**Background**
Makers of small power packs, lifts and farm machines need a compact hydraulic gear pump. It bolts to a bell housing and is driven by an electric motor through a flexible coupling, which puts no side load on the shaft. The circuit has its own relief valve.

**Goals**
- Deliver at least 3.5 l/min at 1,500 rpm against 180 bar.
- Work continuously at 180 bar and withstand peaks of 230 bar without leaking outside.
- Run from 700 to 4,000 rpm, anticlockwise seen from the shaft end, with the direction marked on the pump.
- Arrive with both ports closed against dirt. The shaft nut must be lockable against vibration.

**Constraints**
- Volume: 20,000 a year.
- Oil: mineral hydraulic oil, -20 to +80 °C. Inlet pressure: 0.7 to 3 bar absolute.
- Size: at most 85 mm behind the mounting face and 80 mm wide, as shipped. Mass: at most 1.2 kg.
- Mounting: European group 1 face with a 25.4 mm locating bore in the bell housing and four 7.5 mm holes on 52.4 x 71.9 mm. The shaft is on the vertical centre line, 26.2 mm below the upper holes. The mounting screws' heads, 11 mm across flats, may sit on the pump's side.
- Coupling: hub with a 1:8 taper, 9.97 mm at its large end, which lies 3.5 mm in front of the mounting face; 16 mm long, with a 2.4 mm keyway. An M7 nut holds it. The shaft end reaches 29 mm from the face and must carry 25 Nm when the drive starts.
- Ports: one on each side, 12 mm, each with four M6 threads set diagonally on a 30 mm circle.
- The maker is a hydraulics firm with its own machining, gear cutting, finishing and assembly. Its suppliers cover castings, forgings, extrusions, pressings, sintered parts, plastic and rubber mouldings, heat treatment, plating and standard parts.

---

**What the numbers ask for**

At 1,500 rpm, 3.5 l/min is 2.33 cm³ a turn before leakage, so I aim near 3 cm³. At 180 bar that takes 18 MPa x 2,960 mm³ / 2π = 8.5 Nm, and about 12 Nm at 230 bar with friction. The 25 Nm belongs to the shaft end alone, because the teeth only see the torque that the pressure asks for. The hard cases are the sideways push on the gears, leakage past their sides, and the force that parts the housing.

**1. Let the mounting face set the gear centres**

The shaft lies 71.9/2 - 26.2 = 9.75 mm above the middle of the hole pattern. A second gear as far below it gives 19.5 mm centres and a symmetrical housing.

**2. Few, tall teeth**

I choose 11 teeth of module 1.75 and 25 degrees, 23 mm over the tips and 13.4 mm wide. Displacement is 2π x 13.4 x (11.5² - 9.75² - 4.98²/12) = 2,960 mm³. The path of contact is 6.3 mm against a base pitch of 4.98 mm, a contact ratio of 1.26.

Fourteen teeth of module 1.375 would run more smoothly. For the same flow they need to be 17.2 mm wide, which raises the bearing load by about 24%. They lose.

**3. Side faces that follow the gears**

Fixed side plates are simpler. With 0.05 mm at a gear's side, though, one face leaks about 18 MPa x 0.05³ x 21 / (12 x 0.03 Pa·s x 1.56) = 5 l/min, more than the pump displaces at 1,500 rpm.

So two bearing blocks float in the chamber, and outlet oil behind them presses them onto the gears. An E-shaped seal on each back limits the pressed area to an estimated 395 mm², against 346 to 377 mm² parting block and gear, 360 mm² in the mean. At 180 bar about 35 mm² x 18 MPa = 0.63 kN remains in the mean, but only 18 mm² x 18 MPa = 0.32 kN at the worst tooth position. That is a 5% margin on estimates, so both areas must be worked out more closely before release. The seal's squeeze gives the preload at start-up. Blocks and gears are 36.4 mm long in a 36.5 mm body, so end play is 0.1 mm.

**4. A way out for trapped oil**

While two pairs of teeth touch, they shut in a pocket. Two reliefs in each thrust face, 5.6 mm wide and 1.2 mm deep, open it to the ports. The land between them is 4 mm, just under the 4.46 mm between the contacts, so the pocket stays open while it is squeezed.

**5. Journals and liners**

Oil pushes each gear sideways with about 0.85 x 18 MPa x 23 x 13.4 = 4.7 kN, or 2.4 kN a journal. On a 10 x 10 mm liner that is 24 MPa. PTFE-lined steel bushes are bought for this.

At the 9.6 mm undercut beside the teeth, 2.4 kN x 5 mm / 87 mm³ gives 138 MPa, or about 235 MPa with a notch factor of 1.7. Case-hardened 16MnCr5 gives a hard surface over a tough core.

**6. Three housing pieces in aluminium**

A cup-shaped body would save a joint, but its chamber would end in a blind floor with corners that a cutter leaves round. A body open at both ends can be extruded and bored right through.

The body holds about 100 cm³ of metal: 0.27 kg in aluminium, 0.7 kg in cast iron. Iron would take the pump past 1.2 kg.

The body is 65 mm wide. Its top and bottom slope at 18 degrees, which leaves 7.6 mm from the mounting holes' axes to the body; a screw head's corner needs 6.4 mm. The narrow ridge keeps metal round the dowels.

**7. Four M8 through bolts**

If 230 bar filled everything inside the joint seals, 1,435 mm² x 23 MPa = 33 kN would part the housing. Four bolts at 22 Nm hold 4 x 22 / (0.2 x 0.008) = 55 kN. On a 40 mm square they leave about 2.2 mm of metal to both the seal groove and the port threads.

The heads sit in hexagon pockets in the flange, 2.2 mm below the mounting face, and can't turn. Each presses with 13.75 kN / 49 mm² = 280 MPa, so the castings are A356 in temper T6. Even that yields at about 200 MPa, so the clamping lost as the heads settle has to be worked out. If it is too much, the heads need a wider bearing face and larger pockets.

**8. The shaft end**

Friction on the taper carries the torque. At a coefficient of 0.12, 25 Nm needs about 8.5 kN from the nut, or roughly 12 Nm of tightening. Shear at the large end is 16 x 25,000 / (π x 9.97³) = 128 MPa. Two weaker sections lie further out and must be worked out, with their notches and the twist of tightening, before the test: the key seat, 3.1 mm deep, and the 5.6 mm thread undercut, where the nut's pull gives 8.5 kN / 24.6 mm² = 345 MPa. The key is a back-up and couldn't carry 25 Nm alone. A tab washer locks the nut.

The hub ends 3.5 + 16 = 19.5 mm from the mounting face. A shoulder at the same place would leave no draw: the tab washer could bottom on it before the hub is tight. So the shoulder stands at 18.5 mm, and the land that centres the washer for shipping ends at 19 mm. Washer and nut can then follow the hub for 1 mm, while the pilot is only 0.2 mm behind it, so the nut bears on the hub alone. With the hub on, the washer's tongue sits in the keyway and keeps it in place.

The space behind the shaft seal drains to the inlet. At 3 bar absolute the lip sees 2 bar, so I take a seal rated for 5 bar, held by a circlip.

**How each piece is made**

- Body: 6061-T6 extrusion, sawn and machined, with the chamber bored last to remove the ports' burrs. It needs one section along its length.
- Flange and cover: gravity die-cast, heat treated, then machined. They need draft and stock on the fitting faces. The flange's pilot and seal bore are turned in one chucking.
- Gears: turned, hobbed in two cuts, carburised and ground on the journals. The drive gear's thread stays soft.
- Bearing blocks: sawn from 6061-T6 extrusion. Thrust face, outline and bearing seats are cut in one set-up; the face is then hard anodised and lapped.
- Balance and body seals: moulded nitrile, which suits this oil and temperature range.
- Backup strips: injection-moulded PA6. They keep the balance seals out of the gap behind the blocks.
- Tab washer: progressive die, then zinc plated. Port plugs: moulded LDPE.
- Bought: liners, shaft seal, circlip, key, dowels, bolts, washers and nuts.

**Order of assembly**

1. Press the liners into the blocks, the dowels into the body, and the shaft seal into the flange; fit the circlip.
2. Slide in the front block, both gears in mesh, then the rear block.
3. Lay the rear seals and strip in from above and fit the cover.
4. Turn the pump over, lay in the front seals and strip, and pass the flange over the shaft. The key is still off, since it would cut the lip.
5. Fit the bolts, washers and nuts; tighten crosswise to 22 Nm.
6. Run in on filtered oil, flush, retighten, and test for flow and leaks.
7. Fit the key, tab washer, shaft nut and plugs.

**Check against the brief**

- Flow: to be tested. It is 4.1 l/min at an assumed 92% volumetric efficiency, and 3.5 l/min holds down to 79%.
- 180 bar continuous: to be tested for life, because 24 MPa is high for the liners. Longer ones would add length and mass, but the 85 mm limit has room for them if the test fails.
- 230 bar without leaking: clamping force is 1.7 times the worst parting force; proof test to come. It depends on the T6 castings bearing 280 MPa under the bolt heads, which have no washers; that isn't shown yet.
- 700 to 4,000 rpm: to be tested. Inlet speed at the top is 197 cm³/s / 113 mm² = 1.7 m/s.
- Direction marked: met, by a raised arrow on the cover.
- Ports closed, nut lockable: met, by a plug with a 12.3 mm ring in each 12 mm port, and by the tab washer.
- Oil and inlet pressure: the seals suit the range; filling at 0.7 bar and the cold start are to be tested.
- Length: met, 16 + 36.5 + 23 = 75.5 mm of 85 mm. Width: met, about 71.5 mm over the plugs, of 80 mm.
- Mass: about 1 kg estimated, to be weighed.
- Mounting and port sizes: met, with a 25.37 mm pilot for the 25.4 mm bore, 7.5 mm holes on 52.4 x 71.9 mm, and 12 mm ports with four M6 on a 30 mm circle.
- Coupling: taper, key and thread fit, and the nut has 19.5 - 18.5 = 1 mm of draw on the hub. Whether it draws the hub tight, and still clear of the 3.3 mm high pilot 0.2 mm behind it, is to be tested. On this taper 0.025 mm of diameter uses up the 0.2 mm, so the tolerances of shaft and hub must be worked out first.
- 25 Nm at the shaft end: not shown until the key seat and undercut are worked out; then to be tested, with the nut's torque.
- 20,000 a year: the processes chosen suit it, but machine hours are still to be worked out; not costed.

Trade-offs I accept:

- Standard bushes let journal play range from 0.02 to 0.10 mm around the nominal 0.04 mm.
- Balance seal squeeze falls to 14% at the largest end play, and to 10% at one end if all of that play gathers there. Whether 10% seals at -20 °C stays open; if not, the seal must be taller.
- The force closing the blocks varies as the teeth pass, and a new shaft will feel stiff.
- The hard thrust face embeds no chips, hence the filtered run-in.
- The tooth flanks aren't ground after hardening, so quench distortion stays in them and noise needs checking.

design.py (build123d, millimetres) builds the pieces and their assembly, and ends with product, the parts list, where each made piece names the folder of its shop programs. Its other words: bodies: what moves as one, the first standing still; joins: how the copies of a body hold; joints: a tree, each at 0 in the pose drawn; loose: taken away before the rest moves; flexible: thin and springy; couples: gears, screws, belts and cables; order: each copy with the way it comes from, and how far; show: about six seconds of the product at work; stands: false if it is held, hung or bolted down; mounted: what a wall, door or bench holds; part_of: the larger machine; yearly: how many are made in a year; spec: the ratings, loads, sizes and flows of such a product.

FILE: design.py
"""Group 1 external gear pump: 3 cm3 a turn, 180 bar, anticlockwise seen from the shaft end.

The housing's pieces have Z along the shaft toward the rear, Y up and X toward the outlet.
"""
from functools import cache
from math import acos, asin, atan, atan2, cos, degrees, pi, radians, sin, sqrt, tan

from build123d import *


# Blanks
CAST_STOCK, STOCK = 1, 0.5  # on machined faces: of flange and cover, of body
DRAFT, CORE_DRAFT = 1.5, 2

# Front flange: European group 1 four-bolt face with a 25.4 pilot
FLANGE_W, FLANGE_H, FLANGE_T, FLANGE_R = 67, 86.5, 16, 7
WAIST_W, WAIST_H = 65.2, 40
MOUNT_X, MOUNT_Y, MOUNT_D = 52.4, 71.9, 7.5
SHAFT_Y = MOUNT_Y / 2 - 26.2
PILOT_D, PILOT_H, COLLAR_D = 25.37, 3.3, 27.4
FIELD_CORNERS, FIELD_DEPTH = [(19, 0), (24.4, 9), (24.4, 17), (15, 29.2)], 2  # a quarter of the sunk field
HEX_AF, HEX_DEPTH = 13.9, 7.5
NOTCH_DEPTH, END_NOTCH_W, END_NOTCH_Y = 5, 12.8, 32
SIDE_NOTCH_W, SIDE_NOTCH_X, SIDE_NOTCH_Y = 8.6, 28.3, 13
SEAL_D, SEAL_W = 18, 6  # radial shaft seal 10 x 18 x 6
SEAL_LEAD, SEAL_LEAD_L = 0.3, 0.8  # ISO 6194 lead-ins, at the mouth and again behind the groove
CLIP_Z, CLIP_GROOVE_D, CLIP_GROOVE_W = -1.7, 19, 1.1  # DIN 472 groove for an 18 bore
SEAL_Z = CLIP_Z + CLIP_GROOVE_W
SEAL_FLOOR_Z = SEAL_Z + SEAL_W + 0.3  # room for a wide seal behind the circlip
SHAFT_HOLE_D = 12

# Body
BODY_W, BODY_H, BODY_L, BODY_R, RIDGE_W, ROOF_ANGLE = 65, 70, 36.5, 7, 9, 18
BOLT_PITCH = 40
BOLT_HOLE_D, BOLT_L, WASHER_T = 8.5, 65, 1.6  # M8
PORT_D, PORT_CIRCLE, PORT_SCREW_D = 12, 30, 6  # group 1 flange port, four M6
PORT_THREAD_L, PORT_HOLE_L = 12, 15
CHAMBER_D, CHAMBER_WAIST = 23.06, 19  # its edges stay sharp, so that the backup strips' ends meet the wall right up to the covers
GROOVE_R, GROOVE_W, GROOVE_DEPTH = 14.8, 2.5, 1.6  # body seal groove
DOWEL_Y, DOWEL_D, DOWEL_L, DOWEL_HOLE_L = 30.5, 4, 10, 6
DOWEL_TIGHT, DOWEL_SLIP = DOWEL_D - 0.02, DOWEL_D + 0.03

# Rear cover
COVER_H, COVER_R, COVER_T = 70.8, 5, 13
SEAT_T, SEAT_R, SEAT_ANGLE, SEAT_FLARE = 9.5, 10.5, 36, 8  # nut seats, opening toward the corners, with room for a 20 mm socket
BOSS_W, BOSS_D, BOSS_T = 50.5, 21, 23
BOSS_CORE_D, BOSS_CORE_PITCH = 14, 23
ARROW_R, ARROW_SWEEP, ARROW_W, ARROW_H = 14, 30, 2.5, 0.6  # raised arrow for the way of rotation

# Gears
MODULE, TEETH, PRESSURE_ANGLE, SHIFT, BACKLASH = 1.75, 11, 25, 0.07, 0.14
GEAR_D, GEAR_W = 23, 13.4
JOURNAL_D, JOURNAL_L, END_CHAMFER = 9.97, 11.3, 0.3
RELIEF_D, RELIEF_R = 9.6, 1  # round undercut that blends into the gear's side
CENTRE_D = 2.5  # mouth of the 60 degree centre holes

# Shaft end: group 1, taper 1:8, M7 x 1, Woodruff key ANSI B17.2 no. 303; lengths from the mounting face
SHAFT_OUT, SHOULDER_OUT, TAPER_L, TAPER = 29, 18.5, 15, 1 / 8  # the coupling's hub ends 1 beyond the shoulder, so that the nut can draw it tight
THREAD_D, THREAD_PITCH, UNDERCUT_D, UNDERCUT_W = 7, 1, 5.6, 1.5
KEY_W, KEY_H, KEY_D, KEY_OUT, KEY_TOP, KEY_ANGLE = 2.4, 4.3, 9.5, 11, 5.7, 28
KEY_SEAT_W, KEY_X = KEY_W - 0.01, KEY_TOP - KEY_H + KEY_D / 2  # the seat's width and its centre
KEY_TILT = degrees(atan(TAPER / 2))  # the key's top follows the cone
NUT_AF, NUT_H, NUT_ANGLE = 11, 5.5, 12
TAB_T, TAB_BORE, TAB_RING_D, TAB_W, TAB_REACH = 0.5, 7.1, 11.8, 2.6, 8.3
PRONG_W, PRONG_REACH, PRONG_ANGLE = 1.5, 10.6, 13
TONGUE_W, TONGUE_L, TONGUE_X, TONGUE_R, TONGUE_GAP = 2.2, 1.8, 4.25, 0.25, 0.6  # enters the keyway of the coupling's hub
TONGUE_ROOT = TONGUE_X + TAB_T + TONGUE_R

# Bearing blocks
BLOCK_D, BLOCK_L, BLOCK_WAIST_R = 23, 11.5, 3.5  # graded by length and matched to the body for 0.05 to 0.15 of end play
LINER_D, LINER_WALL, LINER_L, LINER_SUNK = 12.03, 1, 10, 1  # ISO 3547 bush as sold: in the seat its bore closes to 10.01, for 0.04 of play
LINER_SEAT_D, LINER_LEAD = 12, 0.2  # H7, entered from the back, so that the thrust face keeps its whole land
VENT_LAND, VENT_W, VENT_DEPTH = 4, 5.6, 1.2  # reliefs for the oil trapped in the mesh: they reach the tooth roots, and stay open to it while it is squeezed
RIM_W, RIM_END_ANGLE = 0.6, 150  # rebate that leads outlet pressure round the tooth gaps: it bears on 346 to 377 mm2 of the thrust face, 360 in the mean
E_R, E_W, E_BIGHT_R, E_END_ANGLE = 8.4, 3, 1.4, 152  # balance seal groove: outlet pressure bears on 395 mm2 of the back, opposite its load on the thrust face
DRAIN_X, DRAIN_DEPTH, FEED_XS = -13, 1, (0, 10)  # the feed channel runs from the seal's bight out to the outlet side

# Static seals
BALANCE_W, BALANCE_H, BODY_SEAL_W, BODY_SEAL_H = 1.2, 1.95, 1.6, 2
BACKUP_W, BACKUP_H, FOOT_H = 0.9, 0.9, 0.9  # the strip rides on the balance seal's foot
SEAL_END_PROUD = 0.2  # of the block's rim, to press on the chamber wall

# Port plugs
PLUG_D, PLUG_H, PLUG_RIM_H, PLUG_BORE = 24.4, 3.2, 2, 9.6
PLUG_STEM_D, PLUG_STEM_L, PLUG_WALL = 12, 7, 1.2
PLUG_RING_D, PLUG_RING_Z = 12.3, -2  # the ring that grips in the port, drawn free

# Places
AXIS_H = FLANGE_H / 2
GEAR_Z = FLANGE_T + BODY_L / 2
COVER_Z = FLANGE_T + BODY_L
VENT_Z = GEAR_Z + (GEAR_W + VENT_DEPTH) / 2
SHAFTS = [(0, SHAFT_Y), (0, -SHAFT_Y)]
DOWELS = [(0, DOWEL_Y), (0, -DOWEL_Y)]
BOLTS = [(x * BOLT_PITCH / 2, y * BOLT_PITCH / 2) for x, y in ((1, 1), (-1, 1), (-1, -1), (1, -1))]
MOUNTS = [(x * MOUNT_X / 2, y * MOUNT_Y / 2) for x, y in ((1, 1), (-1, 1), (-1, -1), (1, -1))]


def polar(r, angle, about=(0, 0)):
    return about[0] + r * cos(radians(angle)), about[1] + r * sin(radians(angle))


def four_ways(quarter):
    """A closed outline from its first quarter, symmetric about both axes."""
    half = quarter + [(-x, y) for x, y in reversed(quarter) if x]
    return half + [(x, -y) for x, y in reversed(half) if y]


def facing_down(z):
    return Plane((0, 0, z), x_dir=(1, 0, 0), z_dir=(0, 0, -1))


def turned(profile):
    """A solid of revolution about Z from (radius, z) corners."""
    with BuildPart() as part:
        with BuildSketch(Plane.XZ):
            with BuildLine():
                Polyline(profile, close=True)
            make_face()
        revolve(axis=Axis.Z)
    return part.part


def blind_hole(d, depth, mouth=0.3):
    """A drilled hole going down from z = 0, with its chamfer and its 140 degree point."""
    r = d / 2
    return turned([(0, 0), (r + mouth, 0), (r, -mouth), (r, -depth), (0, -depth - r * tan(radians(20)))])


def pocket(sketch, top, depth, angle, floor_r):
    """What a die core takes out: the sketch from z = top on, drafted, with a rounded floor."""
    with BuildPart() as core:
        with BuildSketch(Plane.XY.offset(top)):
            add(sketch)
        extrude(amount=depth)
        draft(core.faces().filter_by(Axis.Z, reverse=True), Plane.XY.offset(top), angle)
        fillet(core.faces().sort_by(Axis.Z)[-1].edges(), floor_r)
    return core.part


def roof_outline(width, height, corner_r):
    """The outline that body and cover share: flat sides, and two slopes up to a narrow ridge."""
    eaves = height / 2 - (width - RIDGE_W) / 2 * tan(radians(ROOF_ANGLE))
    with BuildSketch() as outline:
        Polygon(*four_ways([(width / 2, eaves), (RIDGE_W / 2, height / 2)]), align=None)
        fillet([v for v in outline.vertices() if abs(v.X) > RIDGE_W], corner_r)
        fillet([v for v in outline.vertices() if abs(v.X) < RIDGE_W], corner_r)
    return outline.sketch


@cache
def flange_casting():
    """Gravity die casting; the mounting face is z = 0."""
    front, back = -CAST_STOCK, FLANGE_T + CAST_STOCK
    with BuildSketch() as field:
        Polygon(*four_ways(FIELD_CORNERS), align=None)
        fillet([v for v in field.vertices() if abs(v.Y) < 10], 6)
        fillet([v for v in field.vertices() if abs(v.Y) > 16], 2)
    with BuildSketch() as notches:
        with Locations((0, END_NOTCH_Y + 10), (0, -END_NOTCH_Y - 10)):
            SlotOverall(20, END_NOTCH_W, rotation=90)
        with GridLocations(2 * (SIDE_NOTCH_X + 10), 2 * SIDE_NOTCH_Y, 2, 2):
            SlotOverall(20, SIDE_NOTCH_W)
    sunk = pocket(field.sketch, front, FIELD_DEPTH + CAST_STOCK, 8, 1)
    notch_cores = [pocket(face, front, NOTCH_DEPTH + CAST_STOCK, CORE_DRAFT, 0.8) for face in notches.faces()]
    r, bore = COLLAR_D / 2, SEAL_D / 2 - CAST_STOCK
    collar = turned([(0, front - PILOT_H), (r - 0.3, front - PILOT_H), (r + 0.1, FIELD_DEPTH - 0.5), (r + 0.7, FIELD_DEPTH), (0, FIELD_DEPTH)])
    hole, seat = SHAFT_HOLE_D / 2 - CAST_STOCK, SEAL_FLOOR_Z - CAST_STOCK
    shaft_core = turned([(0, front - PILOT_H), (bore, front - PILOT_H), (bore - 0.3, seat), (hole, seat), (hole - 0.4, back), (0, back)])
    with BuildPart() as flange:
        with BuildSketch(facing_down(back)) as outline:
            Polygon(*four_ways([(WAIST_W / 2, WAIST_H / 2), (FLANGE_W / 2, WAIST_H / 2 + 1.5), (FLANGE_W / 2, FLANGE_H / 2)]), align=None)
            fillet([v for v in outline.vertices() if abs(v.Y) > WAIST_H], FLANGE_R)
            fillet([v for v in outline.vertices() if abs(v.Y) < WAIST_H / 2 + 2], 1.5)
        extrude(amount=back - front, taper=DRAFT)
        add(notch_cores, mode=Mode.SUBTRACT)
        fillet([e for e in flange.edges(Select.NEW) if e.center().Z > 0], 0.6)
        add(sunk, mode=Mode.SUBTRACT)
        with Locations(SHAFTS[0]):
            add(collar)
            add(shaft_core, mode=Mode.SUBTRACT)
        # Hexagon pockets keep the bolts from turning
        with BuildSketch(Plane.XY.offset(front)):
            with Locations(BOLTS):
                RegularPolygon(HEX_AF / 2, 6, major_radius=False)
        extrude(amount=HEX_DEPTH + CAST_STOCK, taper=CORE_DRAFT, mode=Mode.SUBTRACT)
    return flange.part


def make_front_flange():
    pilot, bore, groove, seat = PILOT_D / 2, SEAL_D / 2, CLIP_GROOVE_D / 2, SEAL_FLOOR_Z
    turning = turned([(0, -PILOT_H - 1), (FLANGE_H, -PILOT_H - 1), (FLANGE_H, 0), (pilot, 0), (pilot, 0.6 - PILOT_H), (pilot - 0.6, -PILOT_H),
                      (bore + SEAL_LEAD, -PILOT_H), (bore, SEAL_LEAD_L - PILOT_H), (bore, CLIP_Z), (groove, CLIP_Z), (groove, SEAL_Z),
                      (bore + SEAL_LEAD, SEAL_Z), (bore, SEAL_Z + SEAL_LEAD_L), (bore, seat),
                      (SHAFT_HOLE_D / 2, seat), (SHAFT_HOLE_D / 2, FLANGE_T + 1), (0, FLANGE_T + 1)])
    casting, dowel_hole = flange_casting(), blind_hole(DOWEL_SLIP, DOWEL_HOLE_L)
    with BuildPart() as flange:
        add(casting)
        with Locations(SHAFTS[0]):
            add(turning, mode=Mode.SUBTRACT)
        split(bisect_by=Plane.XY.offset(FLANGE_T), keep=Keep.BOTTOM)
        with Locations(Plane.XY.offset(FLANGE_T)):
            with Locations(MOUNTS):
                Hole(MOUNT_D / 2)
            with Locations(BOLTS):
                Hole(BOLT_HOLE_D / 2)
            with Locations(DOWELS):
                add(dowel_hole, mode=Mode.SUBTRACT)
    return flange.part


def chamber_outline(d):
    """Two overlapping bores, their cusps cut back to let oil along the blocks."""
    with BuildSketch() as chamber:
        with Locations(SHAFTS):
            Circle(d / 2)
        Rectangle(CHAMBER_WAIST, 2 * SHAFT_Y)
    return chamber.sketch


def body_seal_outline(width):
    """A loop along the groove's outer wall, where the pressure pushes the seal."""
    across = 2 * GROOVE_R + GROOVE_W
    with BuildSketch() as loop:
        SlotCenterToCenter(2 * SHAFT_Y, across, rotation=90)
        SlotCenterToCenter(2 * SHAFT_Y, across - 2 * width, rotation=90, mode=Mode.SUBTRACT)
    return loop.sketch


def make_body():
    """The origin is the middle of the chamber."""
    section, chamber, groove = roof_outline(BODY_W + 2 * STOCK, BODY_H, BODY_R), chamber_outline(CHAMBER_D), body_seal_outline(GROOVE_W)
    dowel_hole, screw_hole = blind_hole(DOWEL_TIGHT, DOWEL_HOLE_L), blind_hole(PORT_SCREW_D, PORT_THREAD_L, 0.1)
    tap_drill = blind_hole(PORT_SCREW_D - 1, PORT_HOLE_L)
    ends = [Plane.XY.offset(BODY_L / 2), facing_down(-BODY_L / 2)]
    sides = [Plane.YZ.offset(BODY_W / 2), (-Plane.YZ).offset(BODY_W / 2)]
    with BuildPart() as body:
        with BuildSketch():
            add(section)
            Rectangle(BODY_W, 2 * BODY_H, mode=Mode.INTERSECT)
            add(chamber, mode=Mode.SUBTRACT)
            with Locations(BOLTS):
                Circle(BOLT_HOLE_D / 2, mode=Mode.SUBTRACT)
        extrude(amount=BODY_L / 2, both=True)
        with BuildSketch(*ends):
            add(groove)
        extrude(amount=-GROOVE_DEPTH, mode=Mode.SUBTRACT)
        with Locations(*ends):
            with Locations(DOWELS):
                add(dowel_hole, mode=Mode.SUBTRACT)
        with Locations(*sides):
            CounterSinkHole(PORT_D / 2, PORT_D / 2 + 0.3, BODY_W / 2, 90)
            with PolarLocations(PORT_CIRCLE / 2, 4, 45):
                add([screw_hole, tap_drill], mode=Mode.SUBTRACT)
    return body.part


@cache
def cover_casting():
    """Gravity die casting: a plate with sunk nut seats and a boss across its back."""
    outline = roof_outline(BODY_W, COVER_H, COVER_R)
    with BuildSketch() as seats:
        apex = polar(-SEAT_R / sin(radians(SEAT_FLARE)), SEAT_ANGLE, BOLTS[0])
        Polygon(apex, *(polar(2 * BODY_W, SEAT_ANGLE + flare, apex) for flare in (-SEAT_FLARE, SEAT_FLARE)), align=None)
        fillet(seats.vertices().sort_by(Axis.X)[0], SEAT_R)
        mirror(about=Plane.YZ)
        mirror(about=Plane.XZ)
    with BuildSketch() as cores:
        with GridLocations(BOSS_CORE_PITCH, 0, 2, 1):
            Circle(BOSS_CORE_D / 2)
    head = 90 - ARROW_SWEEP / 3
    with BuildSketch(Plane.XY.offset(COVER_T)) as arrow:
        with BuildLine():
            tail = CenterArc(SHAFTS[0], ARROW_R, head, ARROW_SWEEP)
        SlotArc(tail, ARROW_W)
        with Locations(tail @ 0):
            RegularPolygon(1.5 * ARROW_W, 3, rotation=head - 90)
    flip = Rot(180, 0, 0)
    seat_cores = [flip * pocket(face, -COVER_T, COVER_T - SEAT_T, CORE_DRAFT, 1.3) for face in seats.faces()]
    boss_cores = [flip * pocket(face, -BOSS_T, BOSS_T - SEAT_T, CORE_DRAFT, 2) for face in cores.faces()]
    with BuildPart() as cover:
        with BuildSketch(Plane.XY.offset(-CAST_STOCK)):
            add(outline)
        extrude(amount=COVER_T + CAST_STOCK, taper=DRAFT)
        add(seat_cores, mode=Mode.SUBTRACT)
        fillet(cover.edges(Select.NEW) + cover.faces().sort_by(Axis.Z)[-1].edges(), 1.1)
        with BuildSketch(Plane.XY.offset(SEAT_T)):
            SlotOverall(BOSS_W, BOSS_D)
        extrude(amount=BOSS_T - SEAT_T, taper=CORE_DRAFT)
        fillet(cover.faces().sort_by(Axis.Z)[-1].edges(), 1.5)
        add(boss_cores, mode=Mode.SUBTRACT)
        extrude(arrow.sketch, ARROW_H)
    return cover.part


def make_rear_cover():
    """The joint face is z = 0."""
    casting, dowel_hole = cover_casting(), blind_hole(DOWEL_SLIP, DOWEL_HOLE_L)
    with BuildPart() as cover:
        add(casting)
        split(bisect_by=Plane.XY, keep=Keep.TOP)
        with Locations(facing_down(0)):
            with Locations(BOLTS):
                Hole(BOLT_HOLE_D / 2, SEAT_T)
            with Locations(DOWELS):
                add(dowel_hole, mode=Mode.SUBTRACT)
    return cover.part


@cache
def gear_outline():
    """Involute teeth with round roots, one tooth on +X."""
    alpha, pitch_r = radians(PRESSURE_ANGLE), MODULE * TEETH / 2
    base_r, root_r = pitch_r * cos(alpha), pitch_r - (1.25 - SHIFT) * MODULE
    thickness = MODULE * (pi / 2 + 2 * SHIFT * tan(alpha)) - BACKLASH / 2

    def half_angle(r):
        roll = acos(base_r / r)
        return degrees(thickness / 2 / pitch_r + tan(alpha) - alpha - tan(roll) + roll)

    radii = [base_r + (GEAR_D / 2 - base_r) * (k / 6) ** 1.5 for k in range(7)]
    step = 360 / TEETH
    with BuildSketch() as gear:
        with BuildLine():
            for k in range(TEETH):
                rising = [polar(r, k * step - half_angle(r)) for r in radii]
                falling = [polar(r, k * step + half_angle(r)) for r in radii]
                Spline(rising)
                ThreePointArc(rising[-1], polar(GEAR_D / 2, k * step), falling[-1])
                Spline(falling)
                ThreePointArc(falling[0], polar(root_r, (k + 0.5) * step), polar(base_r, (k + 1) * step - half_angle(base_r)))
        make_face()
    return gear.sketch


def journal_profile():
    """A short journal, from its chamfer to the bottom of its centre hole."""
    r, end = JOURNAL_D / 2, GEAR_W / 2 + JOURNAL_L
    return [(r, end - END_CHAMFER), (r - END_CHAMFER, end), (CENTRE_D / 2, end), (0, end - CENTRE_D / 2 / tan(radians(30)))]


def gear_on(profile):
    """Teeth on a shaft of that profile, with a round undercut at each side."""
    shaft, teeth, ring_r = turned(profile), gear_outline(), RELIEF_D / 2 + RELIEF_R
    with BuildPart() as gear:
        with BuildSketch():
            add(teeth)
        extrude(amount=GEAR_W / 2, both=True)
        add(shaft)
        Cylinder(ring_r, GEAR_W + 2 * RELIEF_R)
        with Locations((0, 0, GEAR_W / 2 + RELIEF_R), (0, 0, -GEAR_W / 2 - RELIEF_R)):
            Torus(ring_r, RELIEF_R, mode=Mode.SUBTRACT)
    return gear.part


def make_driven_gear():
    """The origin is the middle of the teeth."""
    rear = journal_profile()
    return gear_on([(r, -z) for r, z in reversed(rear)] + rear)


def make_drive_gear():
    """The origin is the middle of the teeth; the key lies toward +X. A land at the shoulder centres the tab washer until the hub is on."""
    r, thread, neck = JOURNAL_D / 2, THREAD_D / 2, UNDERCUT_D / 2
    tip, shoulder = -GEAR_Z - SHAFT_OUT, -GEAR_Z - SHOULDER_OUT
    land = shoulder - TAB_T
    blank = gear_on([(0, tip + CENTRE_D / 2 / tan(radians(30))), (CENTRE_D / 2, tip), (neck, tip), (thread, tip + thread - neck),
                     (thread, land - UNDERCUT_W), (neck, land - UNDERCUT_W), (neck, land), (thread, land), (thread, shoulder),
                     (r - TAPER * TAPER_L / 2, shoulder), (r, shoulder + TAPER_L)] + journal_profile())
    with BuildPart() as gear:
        add(blank)
        with Locations((KEY_X, 0, -GEAR_Z - KEY_OUT)):
            Cylinder(KEY_D / 2, KEY_SEAT_W, rotation=(90, 0, 0), mode=Mode.SUBTRACT)
    return gear.part


def block_arcs(extra=0):
    """The figure-eight outline, grown by extra, as arcs (centre, radius, start, sweep)."""
    reach = BLOCK_D / 2 + BLOCK_WAIST_R
    waist, x = degrees(asin(SHAFT_Y / reach)), sqrt(reach**2 - SHAFT_Y**2)
    lobe, hollow = BLOCK_D / 2 + extra, BLOCK_WAIST_R - extra
    return [(SHAFTS[0], lobe, -waist, 180 + 2 * waist), ((-x, 0), hollow, waist, -2 * waist),
            (SHAFTS[1], lobe, 180 - waist, 180 + 2 * waist), ((x, 0), hollow, 180 + waist, -2 * waist)]


def block_outline(extra=0):
    with BuildSketch() as eight:
        with BuildLine():
            for arc in block_arcs(extra):
                CenterArc(*arc)
        make_face()
    return eight.sketch


def mirrored(arcs):
    """The arcs' image below the X axis, running the same way round."""
    return [((x, -y), radius, -start - sweep, sweep) for (x, y), radius, start, sweep in reversed(arcs)]


def e_arcs(r):
    """The balance seal's line at r from the journals, as arcs (centre, radius, start, sweep). Its bight passes between them, and its ends turn out to the rim."""
    rim, reach = BLOCK_D / 2, E_R + E_BIGHT_R
    x = -sqrt(reach**2 - SHAFT_Y**2)
    turn = degrees(atan2(SHAFT_Y, x))
    upper = [(SHAFTS[0], r, -turn, turn + E_END_ANGLE), (polar(rim, E_END_ANGLE, SHAFTS[0]), rim - r, E_END_ANGLE + 180, -100)]
    return mirrored(upper) + [((x, 0), reach - r, 180 + turn, -2 * turn)] + upper


def rim_arcs():
    """The middle of the cut that leaves the rebate, from the outlet side round both lobes."""
    r = (BLOCK_D + E_W) / 2 - RIM_W
    waist = degrees(asin(SHAFT_Y / r))
    upper = [(SHAFTS[0], r, -waist, waist + RIM_END_ANGLE)]
    return mirrored(upper) + upper

def slots(arcs):
    with BuildLine() as path:
        for arc in arcs:
            CenterArc(*arc)
    with BuildSketch() as cut:
        for edge in path.edges():
            SlotArc(edge, E_W)
    return cut.sketch

def e_band(inner_r, width, proud=0):
    block = block_outline(proud)
    with BuildSketch() as band:
        with BuildLine():
            inner, outer = ([CenterArc(*arc) for arc in e_arcs(r)] for r in (inner_r, inner_r + width))
            Line(inner[0] @ 0, outer[0] @ 0)
            Line(inner[-1] @ 1, outer[-1] @ 1)
        make_face()
        add(block, mode=Mode.INTERSECT)
    return band.sketch


def make_bearing_block():
    """The thrust face is z = 0, the back with its seal groove z = BLOCK_L."""
    outline, groove, rebate, back = block_outline(), slots(e_arcs(E_R)), slots(rim_arcs()), Plane.XY.offset(BLOCK_L)
    with BuildPart() as block:
        with BuildSketch():
            add(outline)
        extrude(amount=BLOCK_L)
        with Locations(back):
            with Locations(SHAFTS):
                CounterSinkHole(LINER_SEAT_D / 2, LINER_SEAT_D / 2 + LINER_LEAD, counter_sink_angle=90)
        # The seal groove, and the channel that feeds it from the outlet
        with BuildSketch(back):
            add(groove)
            SlotCenterPoint((sum(FEED_XS) / 2, 0), (FEED_XS[1], 0), E_W)
        extrude(amount=-GROOVE_DEPTH, mode=Mode.SUBTRACT)
        # Drains from both journals to the inlet
        with BuildSketch(back):
            for _, y in SHAFTS:
                SlotCenterPoint((DRAIN_X / 2, y / 2), (DRAIN_X, 0), E_W)
        extrude(amount=-DRAIN_DEPTH, mode=Mode.SUBTRACT)
        with BuildSketch():
            add(rebate)
            with GridLocations(VENT_LAND + BLOCK_D / 2, 0, 2, 1):
                RectangleRounded(BLOCK_D / 2, VENT_W, E_W / 2)
        extrude(amount=VENT_DEPTH, mode=Mode.SUBTRACT)
    return block.part


def strip(outline, height):
    with BuildPart() as part:
        with BuildSketch():
            add(outline)
        extrude(amount=height)
    return part.part


def make_backup_strip():
    return strip(e_band(E_R - E_W / 2, BACKUP_W), BACKUP_H)


def make_balance_seal():
    """An L in section, at its free height: the cover squeezes it, and its foot holds the backup strip against the cover."""
    inner_r = E_R - E_W / 2
    whole, ledge = e_band(inner_r, BACKUP_W + BALANCE_W, SEAL_END_PROUD), e_band(inner_r - 1, BACKUP_W + 1, 2 * SEAL_END_PROUD)
    with BuildPart() as seal:
        with BuildSketch():
            add(whole)
        extrude(amount=BALANCE_H)
        with BuildSketch(Plane.XY.offset(FOOT_H)):
            add(ledge)
        extrude(amount=BALANCE_H, mode=Mode.SUBTRACT)
    return seal.part


def make_body_seal():
    """At its free height: the cover squeezes it."""
    return strip(body_seal_outline(BODY_SEAL_W), BODY_SEAL_H)


def tab_washer_outline():
    """Flat as shipped. The user bends the prongs or the tab up against the nut, whichever suits its flats."""
    with BuildSketch() as washer:
        Circle(TAB_RING_D / 2)
        Rectangle(TAB_REACH, TAB_W, align=(Align.MAX, Align.CENTER))
        with PolarLocations(PRONG_REACH / 2, 2, -PRONG_ANGLE, 4 * PRONG_ANGLE):
            Rectangle(PRONG_REACH, PRONG_W)
        fillet([v for v in washer.vertices() if abs(v.Y) > 0.1], 0.4)
    return washer.sketch


def tab_washer_hole():
    """The bore, and the window that the tongue is bent from."""
    with BuildSketch() as hole:
        Circle(TAB_BORE / 2)
        Rectangle(TONGUE_ROOT, TONGUE_W + 2 * TONGUE_GAP, align=(Align.MIN, Align.CENTER))
        fillet(hole.vertices().group_by(Axis.X)[-1], TONGUE_GAP / 2)
    return hole.sketch


def make_tab_washer():
    """The tongue lies over the taper in line with the key, so the hub's keyway keeps the washer from turning."""
    outline, hole, outer_r = tab_washer_outline(), tab_washer_hole(), TONGUE_R + TAB_T
    with BuildPart() as washer:
        with BuildSketch():
            add(outline)
            add(hole, mode=Mode.SUBTRACT)
        extrude(amount=TAB_T)
        with BuildSketch(Plane.XZ) as tongue:
            inner, top = TONGUE_X + TAB_T, TAB_T + TONGUE_L
            Polygon((TONGUE_X, 0), (TONGUE_ROOT + 0.1, 0), (TONGUE_ROOT + 0.1, TAB_T), (inner, TAB_T), (inner, top), (TONGUE_X, top), align=None)
            fillet([v for v in tongue.vertices() if v.Y < top and v.X < inner - 0.1], outer_r)
            fillet([v for v in tongue.vertices() if v.Y < top and abs(v.X - inner) < 0.1], TONGUE_R)
        extrude(amount=TONGUE_W / 2, both=True)
    return washer.part


def make_port_plug():
    """A hollow stem under a domed cap; the cap's rim lies on the port face, z = 0."""
    r, stem, bore, under = PLUG_D / 2, PLUG_STEM_D / 2, PLUG_BORE / 2, PLUG_H - PLUG_WALL - 0.2
    with BuildPart() as plug:
        with BuildSketch(Plane.XZ) as section:
            with BuildLine():
                Polyline((bore, PLUG_H), (bore - 0.15, PLUG_WALL - PLUG_STEM_L), (0, PLUG_WALL - PLUG_STEM_L), (0, -PLUG_STEM_L), (stem - 0.3, -PLUG_STEM_L),
                         (stem - 0.1, PLUG_RING_Z - 1.2), (PLUG_RING_D / 2, PLUG_RING_Z - 0.3), (PLUG_RING_D / 2, PLUG_RING_Z + 0.3), (stem - 0.03, PLUG_RING_Z + 1),
                         (stem + 0.05, under), (r - PLUG_WALL - 0.1, PLUG_RIM_H - PLUG_WALL + 0.2), (r - PLUG_WALL, 0), (r, 0), (r - 0.1, PLUG_RIM_H))
                SagittaArc((bore, PLUG_H), (r - 0.1, PLUG_RIM_H), 0.3)
            make_face()
            inside = [v for v in section.vertices() if v.X > 0 and (0 < v.Y < PLUG_RIM_H - 0.01 or v.X < bore and v.Y > -PLUG_STEM_L)]
            fillet(inside, 0.5)
            fillet([v for v in section.vertices() if v.Y >= PLUG_RIM_H - 0.01], 0.8)
        revolve(axis=Axis.Z)
    return plug.part


# Bought parts
def hexagon(af, height, bore=0):
    """A nut or bolt head on z = 0, chamfered on both faces."""
    chamfer_h = af * (1 / cos(radians(30)) - 1) / 2 * tan(radians(30))
    corner = af / 2 / cos(radians(30)) + 0.01
    blank = turned([(bore / 2, 0), (af / 2 - 0.1, 0), (corner, chamfer_h), (corner, height - chamfer_h), (af / 2 - 0.1, height), (bore / 2, height)])
    with BuildPart() as part:
        with BuildSketch():
            RegularPolygon(af / 2, 6, major_radius=False)
        extrude(amount=height)
        add(blank, mode=Mode.INTERSECT)
    return part.part


def make_through_bolt():
    head, shank = hexagon(13, 5.3), turned([(0, 0), (4, 0), (4, 0.6 - BOLT_L), (3.4, -BOLT_L), (0, -BOLT_L)])
    with BuildPart() as bolt:
        add([head, shank])
    return bolt.part


def make_rear_nut():
    return hexagon(13, 6.8, 8)


def make_shaft_nut():
    return hexagon(NUT_AF, NUT_H, THREAD_D)


def make_washer():
    return turned([(4.2, 0), (8, 0), (8, WASHER_T), (4.2, WASHER_T)])


def make_dowel():
    r = DOWEL_D / 2
    return turned([(0, 0), (r - 0.4, 0), (r, 0.4), (r, DOWEL_L - 0.4), (r - 0.4, DOWEL_L), (0, DOWEL_L)])


def make_liner():
    r = LINER_D / 2
    return turned([(r - LINER_WALL, 0), (r, 0), (r, LINER_L), (r - LINER_WALL, LINER_L)])


def make_shaft_seal():
    """Its closed side is z = 0; the lip faces the oil. Lip and rubber skin are drawn free, as sold."""
    r, lip = SEAL_D / 2 + 0.1, JOURNAL_D / 2 - 0.2
    return turned([(lip + 0.5, 0), (r, 0), (r, SEAL_W), (r - 1.2, SEAL_W), (r - 1.2, 1.5), (lip + 1.7, 1.5), (lip + 1.7, SEAL_W - 0.8),
                   (lip + 0.7, SEAL_W - 0.8), (lip, SEAL_W - 1.5), (lip, SEAL_W - 2), (lip + 0.5, SEAL_W - 3)])


def make_circlip():
    """As it sits in its groove, the gap toward +X."""
    r = CLIP_GROOVE_D / 2
    with BuildPart() as clip:
        with BuildSketch():
            Circle(r)
            with Locations((0.5, 0)):
                Circle(r - 1.7, mode=Mode.SUBTRACT)
            with PolarLocations(r - 2, 2, -24, 96):
                Circle(1.9)
                Circle(0.85, mode=Mode.SUBTRACT)
            Polygon((0, 0), polar(2 * r, -12), polar(2 * r, 12), align=None, mode=Mode.SUBTRACT)
        extrude(amount=1)
    return clip.part


def make_key():
    """The origin is the centre of its round; the flat top faces +X."""
    with BuildPart() as key:
        Cylinder(KEY_D / 2, KEY_W, rotation=(90, 0, 0))
        split(bisect_by=Plane.YZ.offset(KEY_H - KEY_D / 2), keep=Keep.BOTTOM)
    return key.part


if __name__ == "__main__":
    pump = Pos(0, 0, AXIS_H) * Plane.YZ.location
    middle = pump * Pos(0, 0, GEAR_Z)
    shaft = pump * Pos(0, SHAFT_Y) * Rot(0, 0, KEY_ANGLE)
    halves = [middle * Rot(180, 0, 0), middle]  # front, rear
    blocks = [half * Pos(0, 0, (BODY_L + GEAR_W) / 4 - BLOCK_L / 2) for half in halves]
    grooves = [block * Pos(0, 0, BLOCK_L - GROOVE_DEPTH) for block in blocks]
    block, liner, backup, balance, body_seal = make_bearing_block(), make_liner(), make_backup_strip(), make_balance_seal(), make_body_seal()
    dowel, bolt, washer, nut, plug = make_dowel(), make_through_bolt(), make_washer(), make_rear_nut(), make_port_plug()
    assembly = Compound(children=[
        middle * make_body(),  # Body-1
        pump * make_front_flange(),  # Front flange-1
        pump * Pos(0, 0, COVER_Z) * make_rear_cover(),  # Rear cover-1
        shaft * Pos(0, 0, GEAR_Z) * make_drive_gear(),  # Drive gear-1
        middle * Pos(0, -SHAFT_Y) * Rot(0, 0, 180 / TEETH - KEY_ANGLE) * make_driven_gear(),  # Driven gear-1
        *[place * block for place in blocks],  # Bearing block
        *[place * Pos(x, y, LINER_SUNK) * liner for place in blocks for x, y in SHAFTS],  # Liner
        *[place * Pos(0, 0, GROOVE_DEPTH - BACKUP_H) * backup for place in grooves],  # Backup strip
        *[place * balance for place in grooves],  # Balance seal
        *[half * Pos(0, 0, BODY_L / 2 - GROOVE_DEPTH) * body_seal for half in halves],  # Body seal
        *[half * Pos(x, y, (BODY_L - DOWEL_L) / 2) * dowel for half in halves for x, y in DOWELS],  # Dowel
        pump * Pos(0, SHAFT_Y, SEAL_Z) * make_shaft_seal(),  # Shaft seal-1
        pump * Pos(0, SHAFT_Y, SEAL_Z - 1) * Rot(0, 0, 15) * make_circlip(),  # Circlip-1
        *[pump * Pos(x, y, HEX_DEPTH) * Rot(180, 0, 0) * bolt for x, y in BOLTS],  # Through bolt
        *[pump * Pos(x, y, COVER_Z + SEAT_T) * washer for x, y in BOLTS],  # Washer
        *[pump * Pos(x, y, COVER_Z + SEAT_T + WASHER_T) * Rot(0, 0, 15) * nut for x, y in BOLTS],  # Rear nut
        shaft * Pos(KEY_X, 0, -KEY_OUT) * Rot(0, KEY_TILT, 0) * make_key(),  # Key-1
        shaft * Pos(0, 0, -SHOULDER_OUT - TAB_T) * make_tab_washer(),  # Tab washer-1
        shaft * Pos(0, 0, -SHOULDER_OUT - TAB_T - NUT_H) * Rot(0, 0, NUT_ANGLE - KEY_ANGLE) * make_shaft_nut(),  # Shaft nut-1
        *[middle * Rot(0, turn, 0) * Pos(0, 0, BODY_W / 2) * plug for turn in (-90, 90)],  # Port plug
    ])


def copies(name, *numbers):
    return [f"{name}-{n}" for n in numbers]


FRONT, REAR = [-1, 0, 0], [1, 0, 0]
M7 = {"d": THREAD_D, "pitch": THREAD_PITCH}

product = {
    "name": "Hydraulic gear pump, group 1",
    "yearly": 20000,
    "part_of": "hydraulic power pack",
    "stands": False,
    "mounted": ["Front flange-1"],
    "pieces": {
        "Body": {"folder": "body", "material": "aluminium 6061-T6", "finish": "#dadad8 aluminium"},
        "Front flange": {"folder": "front_flange", "material": "aluminium A356", "finish": "#a3a5a9 cast aluminium"},  # in temper T6, which bears the bolts' 280 MPa
        "Rear cover": {"folder": "rear_cover", "material": "aluminium A356", "finish": "#a3a5a9 cast aluminium"},  # in temper T6
        "Drive gear": {"folder": "drive_gear", "material": "case-hardening steel 16MnCr5", "finish": "steel",
                       "threads": [{**M7, "male": True, "from": [0, 0, -GEAR_Z - SHAFT_OUT], "to": [0, 0, -GEAR_Z - SHOULDER_OUT - UNDERCUT_W]}]},
        "Driven gear": {"folder": "driven_gear", "material": "case-hardening steel 16MnCr5", "finish": "steel"},
        "Bearing block": {"folder": "bearing_block", "material": "aluminium 6061-T6", "finish": "aluminium"},
        "Backup strip": {"folder": "backup_strip", "material": "PA6", "finish": "white plastic"},
        "Balance seal": {"folder": "balance_seal", "material": "rubber NBR", "finish": "black rubber"},
        "Body seal": {"folder": "body_seal", "material": "rubber NBR", "finish": "black rubber"},
        "Tab washer": {"folder": "tab_washer", "material": "steel DC01", "finish": "zinc steel"},
        "Port plug": {"folder": "port_plug", "material": "LDPE", "finish": "black plastic", "flexible": True},
        "Liner": {"bought": "wrapped plain bearing bush ISO 3547 10x12x10, PTFE-lined steel", "material": "bronze", "finish": "bronze", "grams": 2.5},  # steel back, sintered bronze and PTFE
        "Shaft seal": {"bought": "radial shaft seal 10x18x6 NBR, pressure type for 5 bar", "material": "rubber NBR", "finish": "black rubber", "grams": 2},  # with a steel case and a garter spring inside
        "Circlip": {"bought": "internal circlip DIN 472 18x1", "material": "spring steel", "finish": "blackened steel", "flexible": True, "grams": 0.7},
        "Key": {"bought": "Woodruff key ANSI B17.2 no. 303, 2.4x9.5", "material": "steel C45", "finish": "steel", "grams": 0.5},
        "Dowel": {"bought": f"ISO2338 {DOWEL_D}x{DOWEL_L}"},
        "Through bolt": {"bought": f"ISO4017 M8x{BOLT_L}", "finish": "blackened steel"},  # class 10.9, tightened to 22 Nm
        "Washer": {"bought": "ISO7089 M8", "finish": "blackened steel"},
        "Rear nut": {"bought": "ISO4032 M8", "finish": "blackened steel"},
        "Shaft nut": {"bought": "hexagon nut DIN 934 M7", "material": "cold-heading steel C10C", "finish": "blackened steel", "grams": 3,
                      "threads": [{**M7, "male": False, "from": [0, 0, 0], "to": [0, 0, NUT_H]}]},
    },
    "bodies": {
        "housing": ["Body-1"],  # the blocks count with it, though they float by the end play
        "drive": ["Drive gear-1", "Key-1", "Tab washer-1", "Shaft nut-1"],
        "driven": ["Driven gear-1"],
        "inlet plug": ["Port plug-1"],
        "outlet plug": ["Port plug-2"],
    },
    "joins": [
        *[[f"Liner-{n}", f"Bearing block-{(n + 1) // 2}", "press"] for n in (1, 2, 3, 4)],
        *[[dowel_copy, "Body-1", "press"] for dowel_copy in copies("Dowel", 1, 2, 3, 4)],
        ["Shaft seal-1", "Front flange-1", "press"],
        ["Key-1", "Drive gear-1", "press"],
    ],
    "joints": [
        # The shaft turns without end, but pumps only in its positive direction
        {"name": "shaft", "type": "hinge", "on": "housing", "moves": "drive", "at": [GEAR_Z, 0, AXIS_H + SHAFT_Y], "axis": FRONT},
        {"name": "idler", "type": "hinge", "on": "housing", "moves": "driven", "at": [GEAR_Z, 0, AXIS_H - SHAFT_Y], "axis": FRONT},
        *[{"name": name, "type": "slide", "on": "housing", "moves": name, "at": [GEAR_Z, side * BODY_W / 2, AXIS_H], "axis": [0, side, 0], "range": [0, 20], "loose": True}
          for name, side in (("inlet plug", -1), ("outlet plug", 1))],
    ],
    "couples": [{"follows": "idler", "drive": "shaft", "ratio": -1, "between": ["Driven gear-1", "Drive gear-1"]}],
    "order": [
        {"put": ["Body-1"]},
        {"put": copies("Dowel", 1, 2), "from": FRONT, "travel": 10},
        {"put": copies("Dowel", 3, 4), "from": REAR, "travel": 10},
        *[{"group": f"block {n}", "steps": [
            {"put": [f"Bearing block-{n}"]},
            {"put": copies("Liner", 2 * n - 1, 2 * n), "from": back, "travel": 15}]} for n, back in ((1, FRONT), (2, REAR))],
        # Each block goes in bare from its own end. Its seals are laid in from above, in view, just before that end is closed
        {"put": ["@block 1"], "from": FRONT, "travel": 20},
        {"put": ["Drive gear-1"], "from": REAR, "travel": 90},
        {"put": ["Driven gear-1"], "from": REAR, "travel": 45},
        {"put": ["@block 2"], "from": REAR, "travel": 20},
        {"put": ["Balance seal-2"], "from": REAR, "travel": 10},
        {"put": ["Backup strip-2"], "from": REAR, "travel": 10},
        {"put": ["Body seal-2"], "from": REAR, "travel": 10},
        {"put": ["Rear cover-1"], "from": REAR, "travel": 20},
        {"put": ["Balance seal-1"], "from": FRONT, "travel": 55},
        {"put": ["Backup strip-1"], "from": FRONT, "travel": 55},
        {"put": ["Body seal-1"], "from": FRONT, "travel": 55},
        {"group": "flange", "steps": [
            {"put": ["Front flange-1"]},
            {"put": ["Shaft seal-1"], "from": FRONT, "travel": 15},
            {"put": ["Circlip-1"], "from": FRONT, "travel": 10}]},
        {"put": ["@flange"], "from": FRONT, "travel": 55},
        {"put": copies("Through bolt", 1, 2, 3, 4), "from": FRONT, "travel": 80},
        {"put": copies("Washer", 1, 2, 3, 4), "from": REAR, "travel": 20},
        {"put": copies("Rear nut", 1, 2, 3, 4), "from": REAR, "travel": 20},
        # The pump is now run in on the test stand, where the tooth tips cut their track in the body; it is flushed, and its nuts are retightened
        {"put": ["Key-1"], "from": [0, *polar(1, KEY_ANGLE)], "travel": 10},
        {"put": ["Tab washer-1"], "from": FRONT, "travel": 15},
        {"put": ["Shaft nut-1"], "from": FRONT, "travel": 15},
        {"put": ["Port plug-1"], "from": [0, -1, 0], "travel": 15},
        {"put": ["Port plug-2"], "from": [0, 1, 0], "travel": 15},
    ],
    "show": [
        {"move": {"inlet plug": 20, "outlet plug": 20}, "seconds": 1},
        {"move": {"shaft": 1080}, "seconds": 4, "steady": True},
        {"move": {"inlet plug": 0, "outlet plug": 0}, "seconds": 1},
    ],
    "spec": {
        "mates": [["Front flange-1", f"holes {MOUNT_X}x{MOUNT_Y}"], ["Body-1", f"PCD {PORT_CIRCLE}"], ["Drive gear-1", f"M{THREAD_D}"]],
        "grams": 1000,
        # 25 Nm is the rating of the taper alone: at 230 bar the pump takes 12 Nm, half of it through the teeth, and only the outlet side is under pressure
        "loads": [{"joint": "shaft", "newton_metres": 25}, {"in": "Body-1", "bar": 230}],
        # Each port is open as far as the mesh. No passage joins the two: the tooth gaps carry the oil across
        "flows": [{"of": "hydraulic oil", "bar": 2, "in": [GEAR_Z, -20, AXIS_H], "out": [VENT_Z, -VENT_LAND, AXIS_H]},
                  {"of": "hydraulic oil", "bar": 180, "in": [VENT_Z, VENT_LAND, AXIS_H], "out": [GEAR_Z, 20, AXIS_H]}],
    },
}
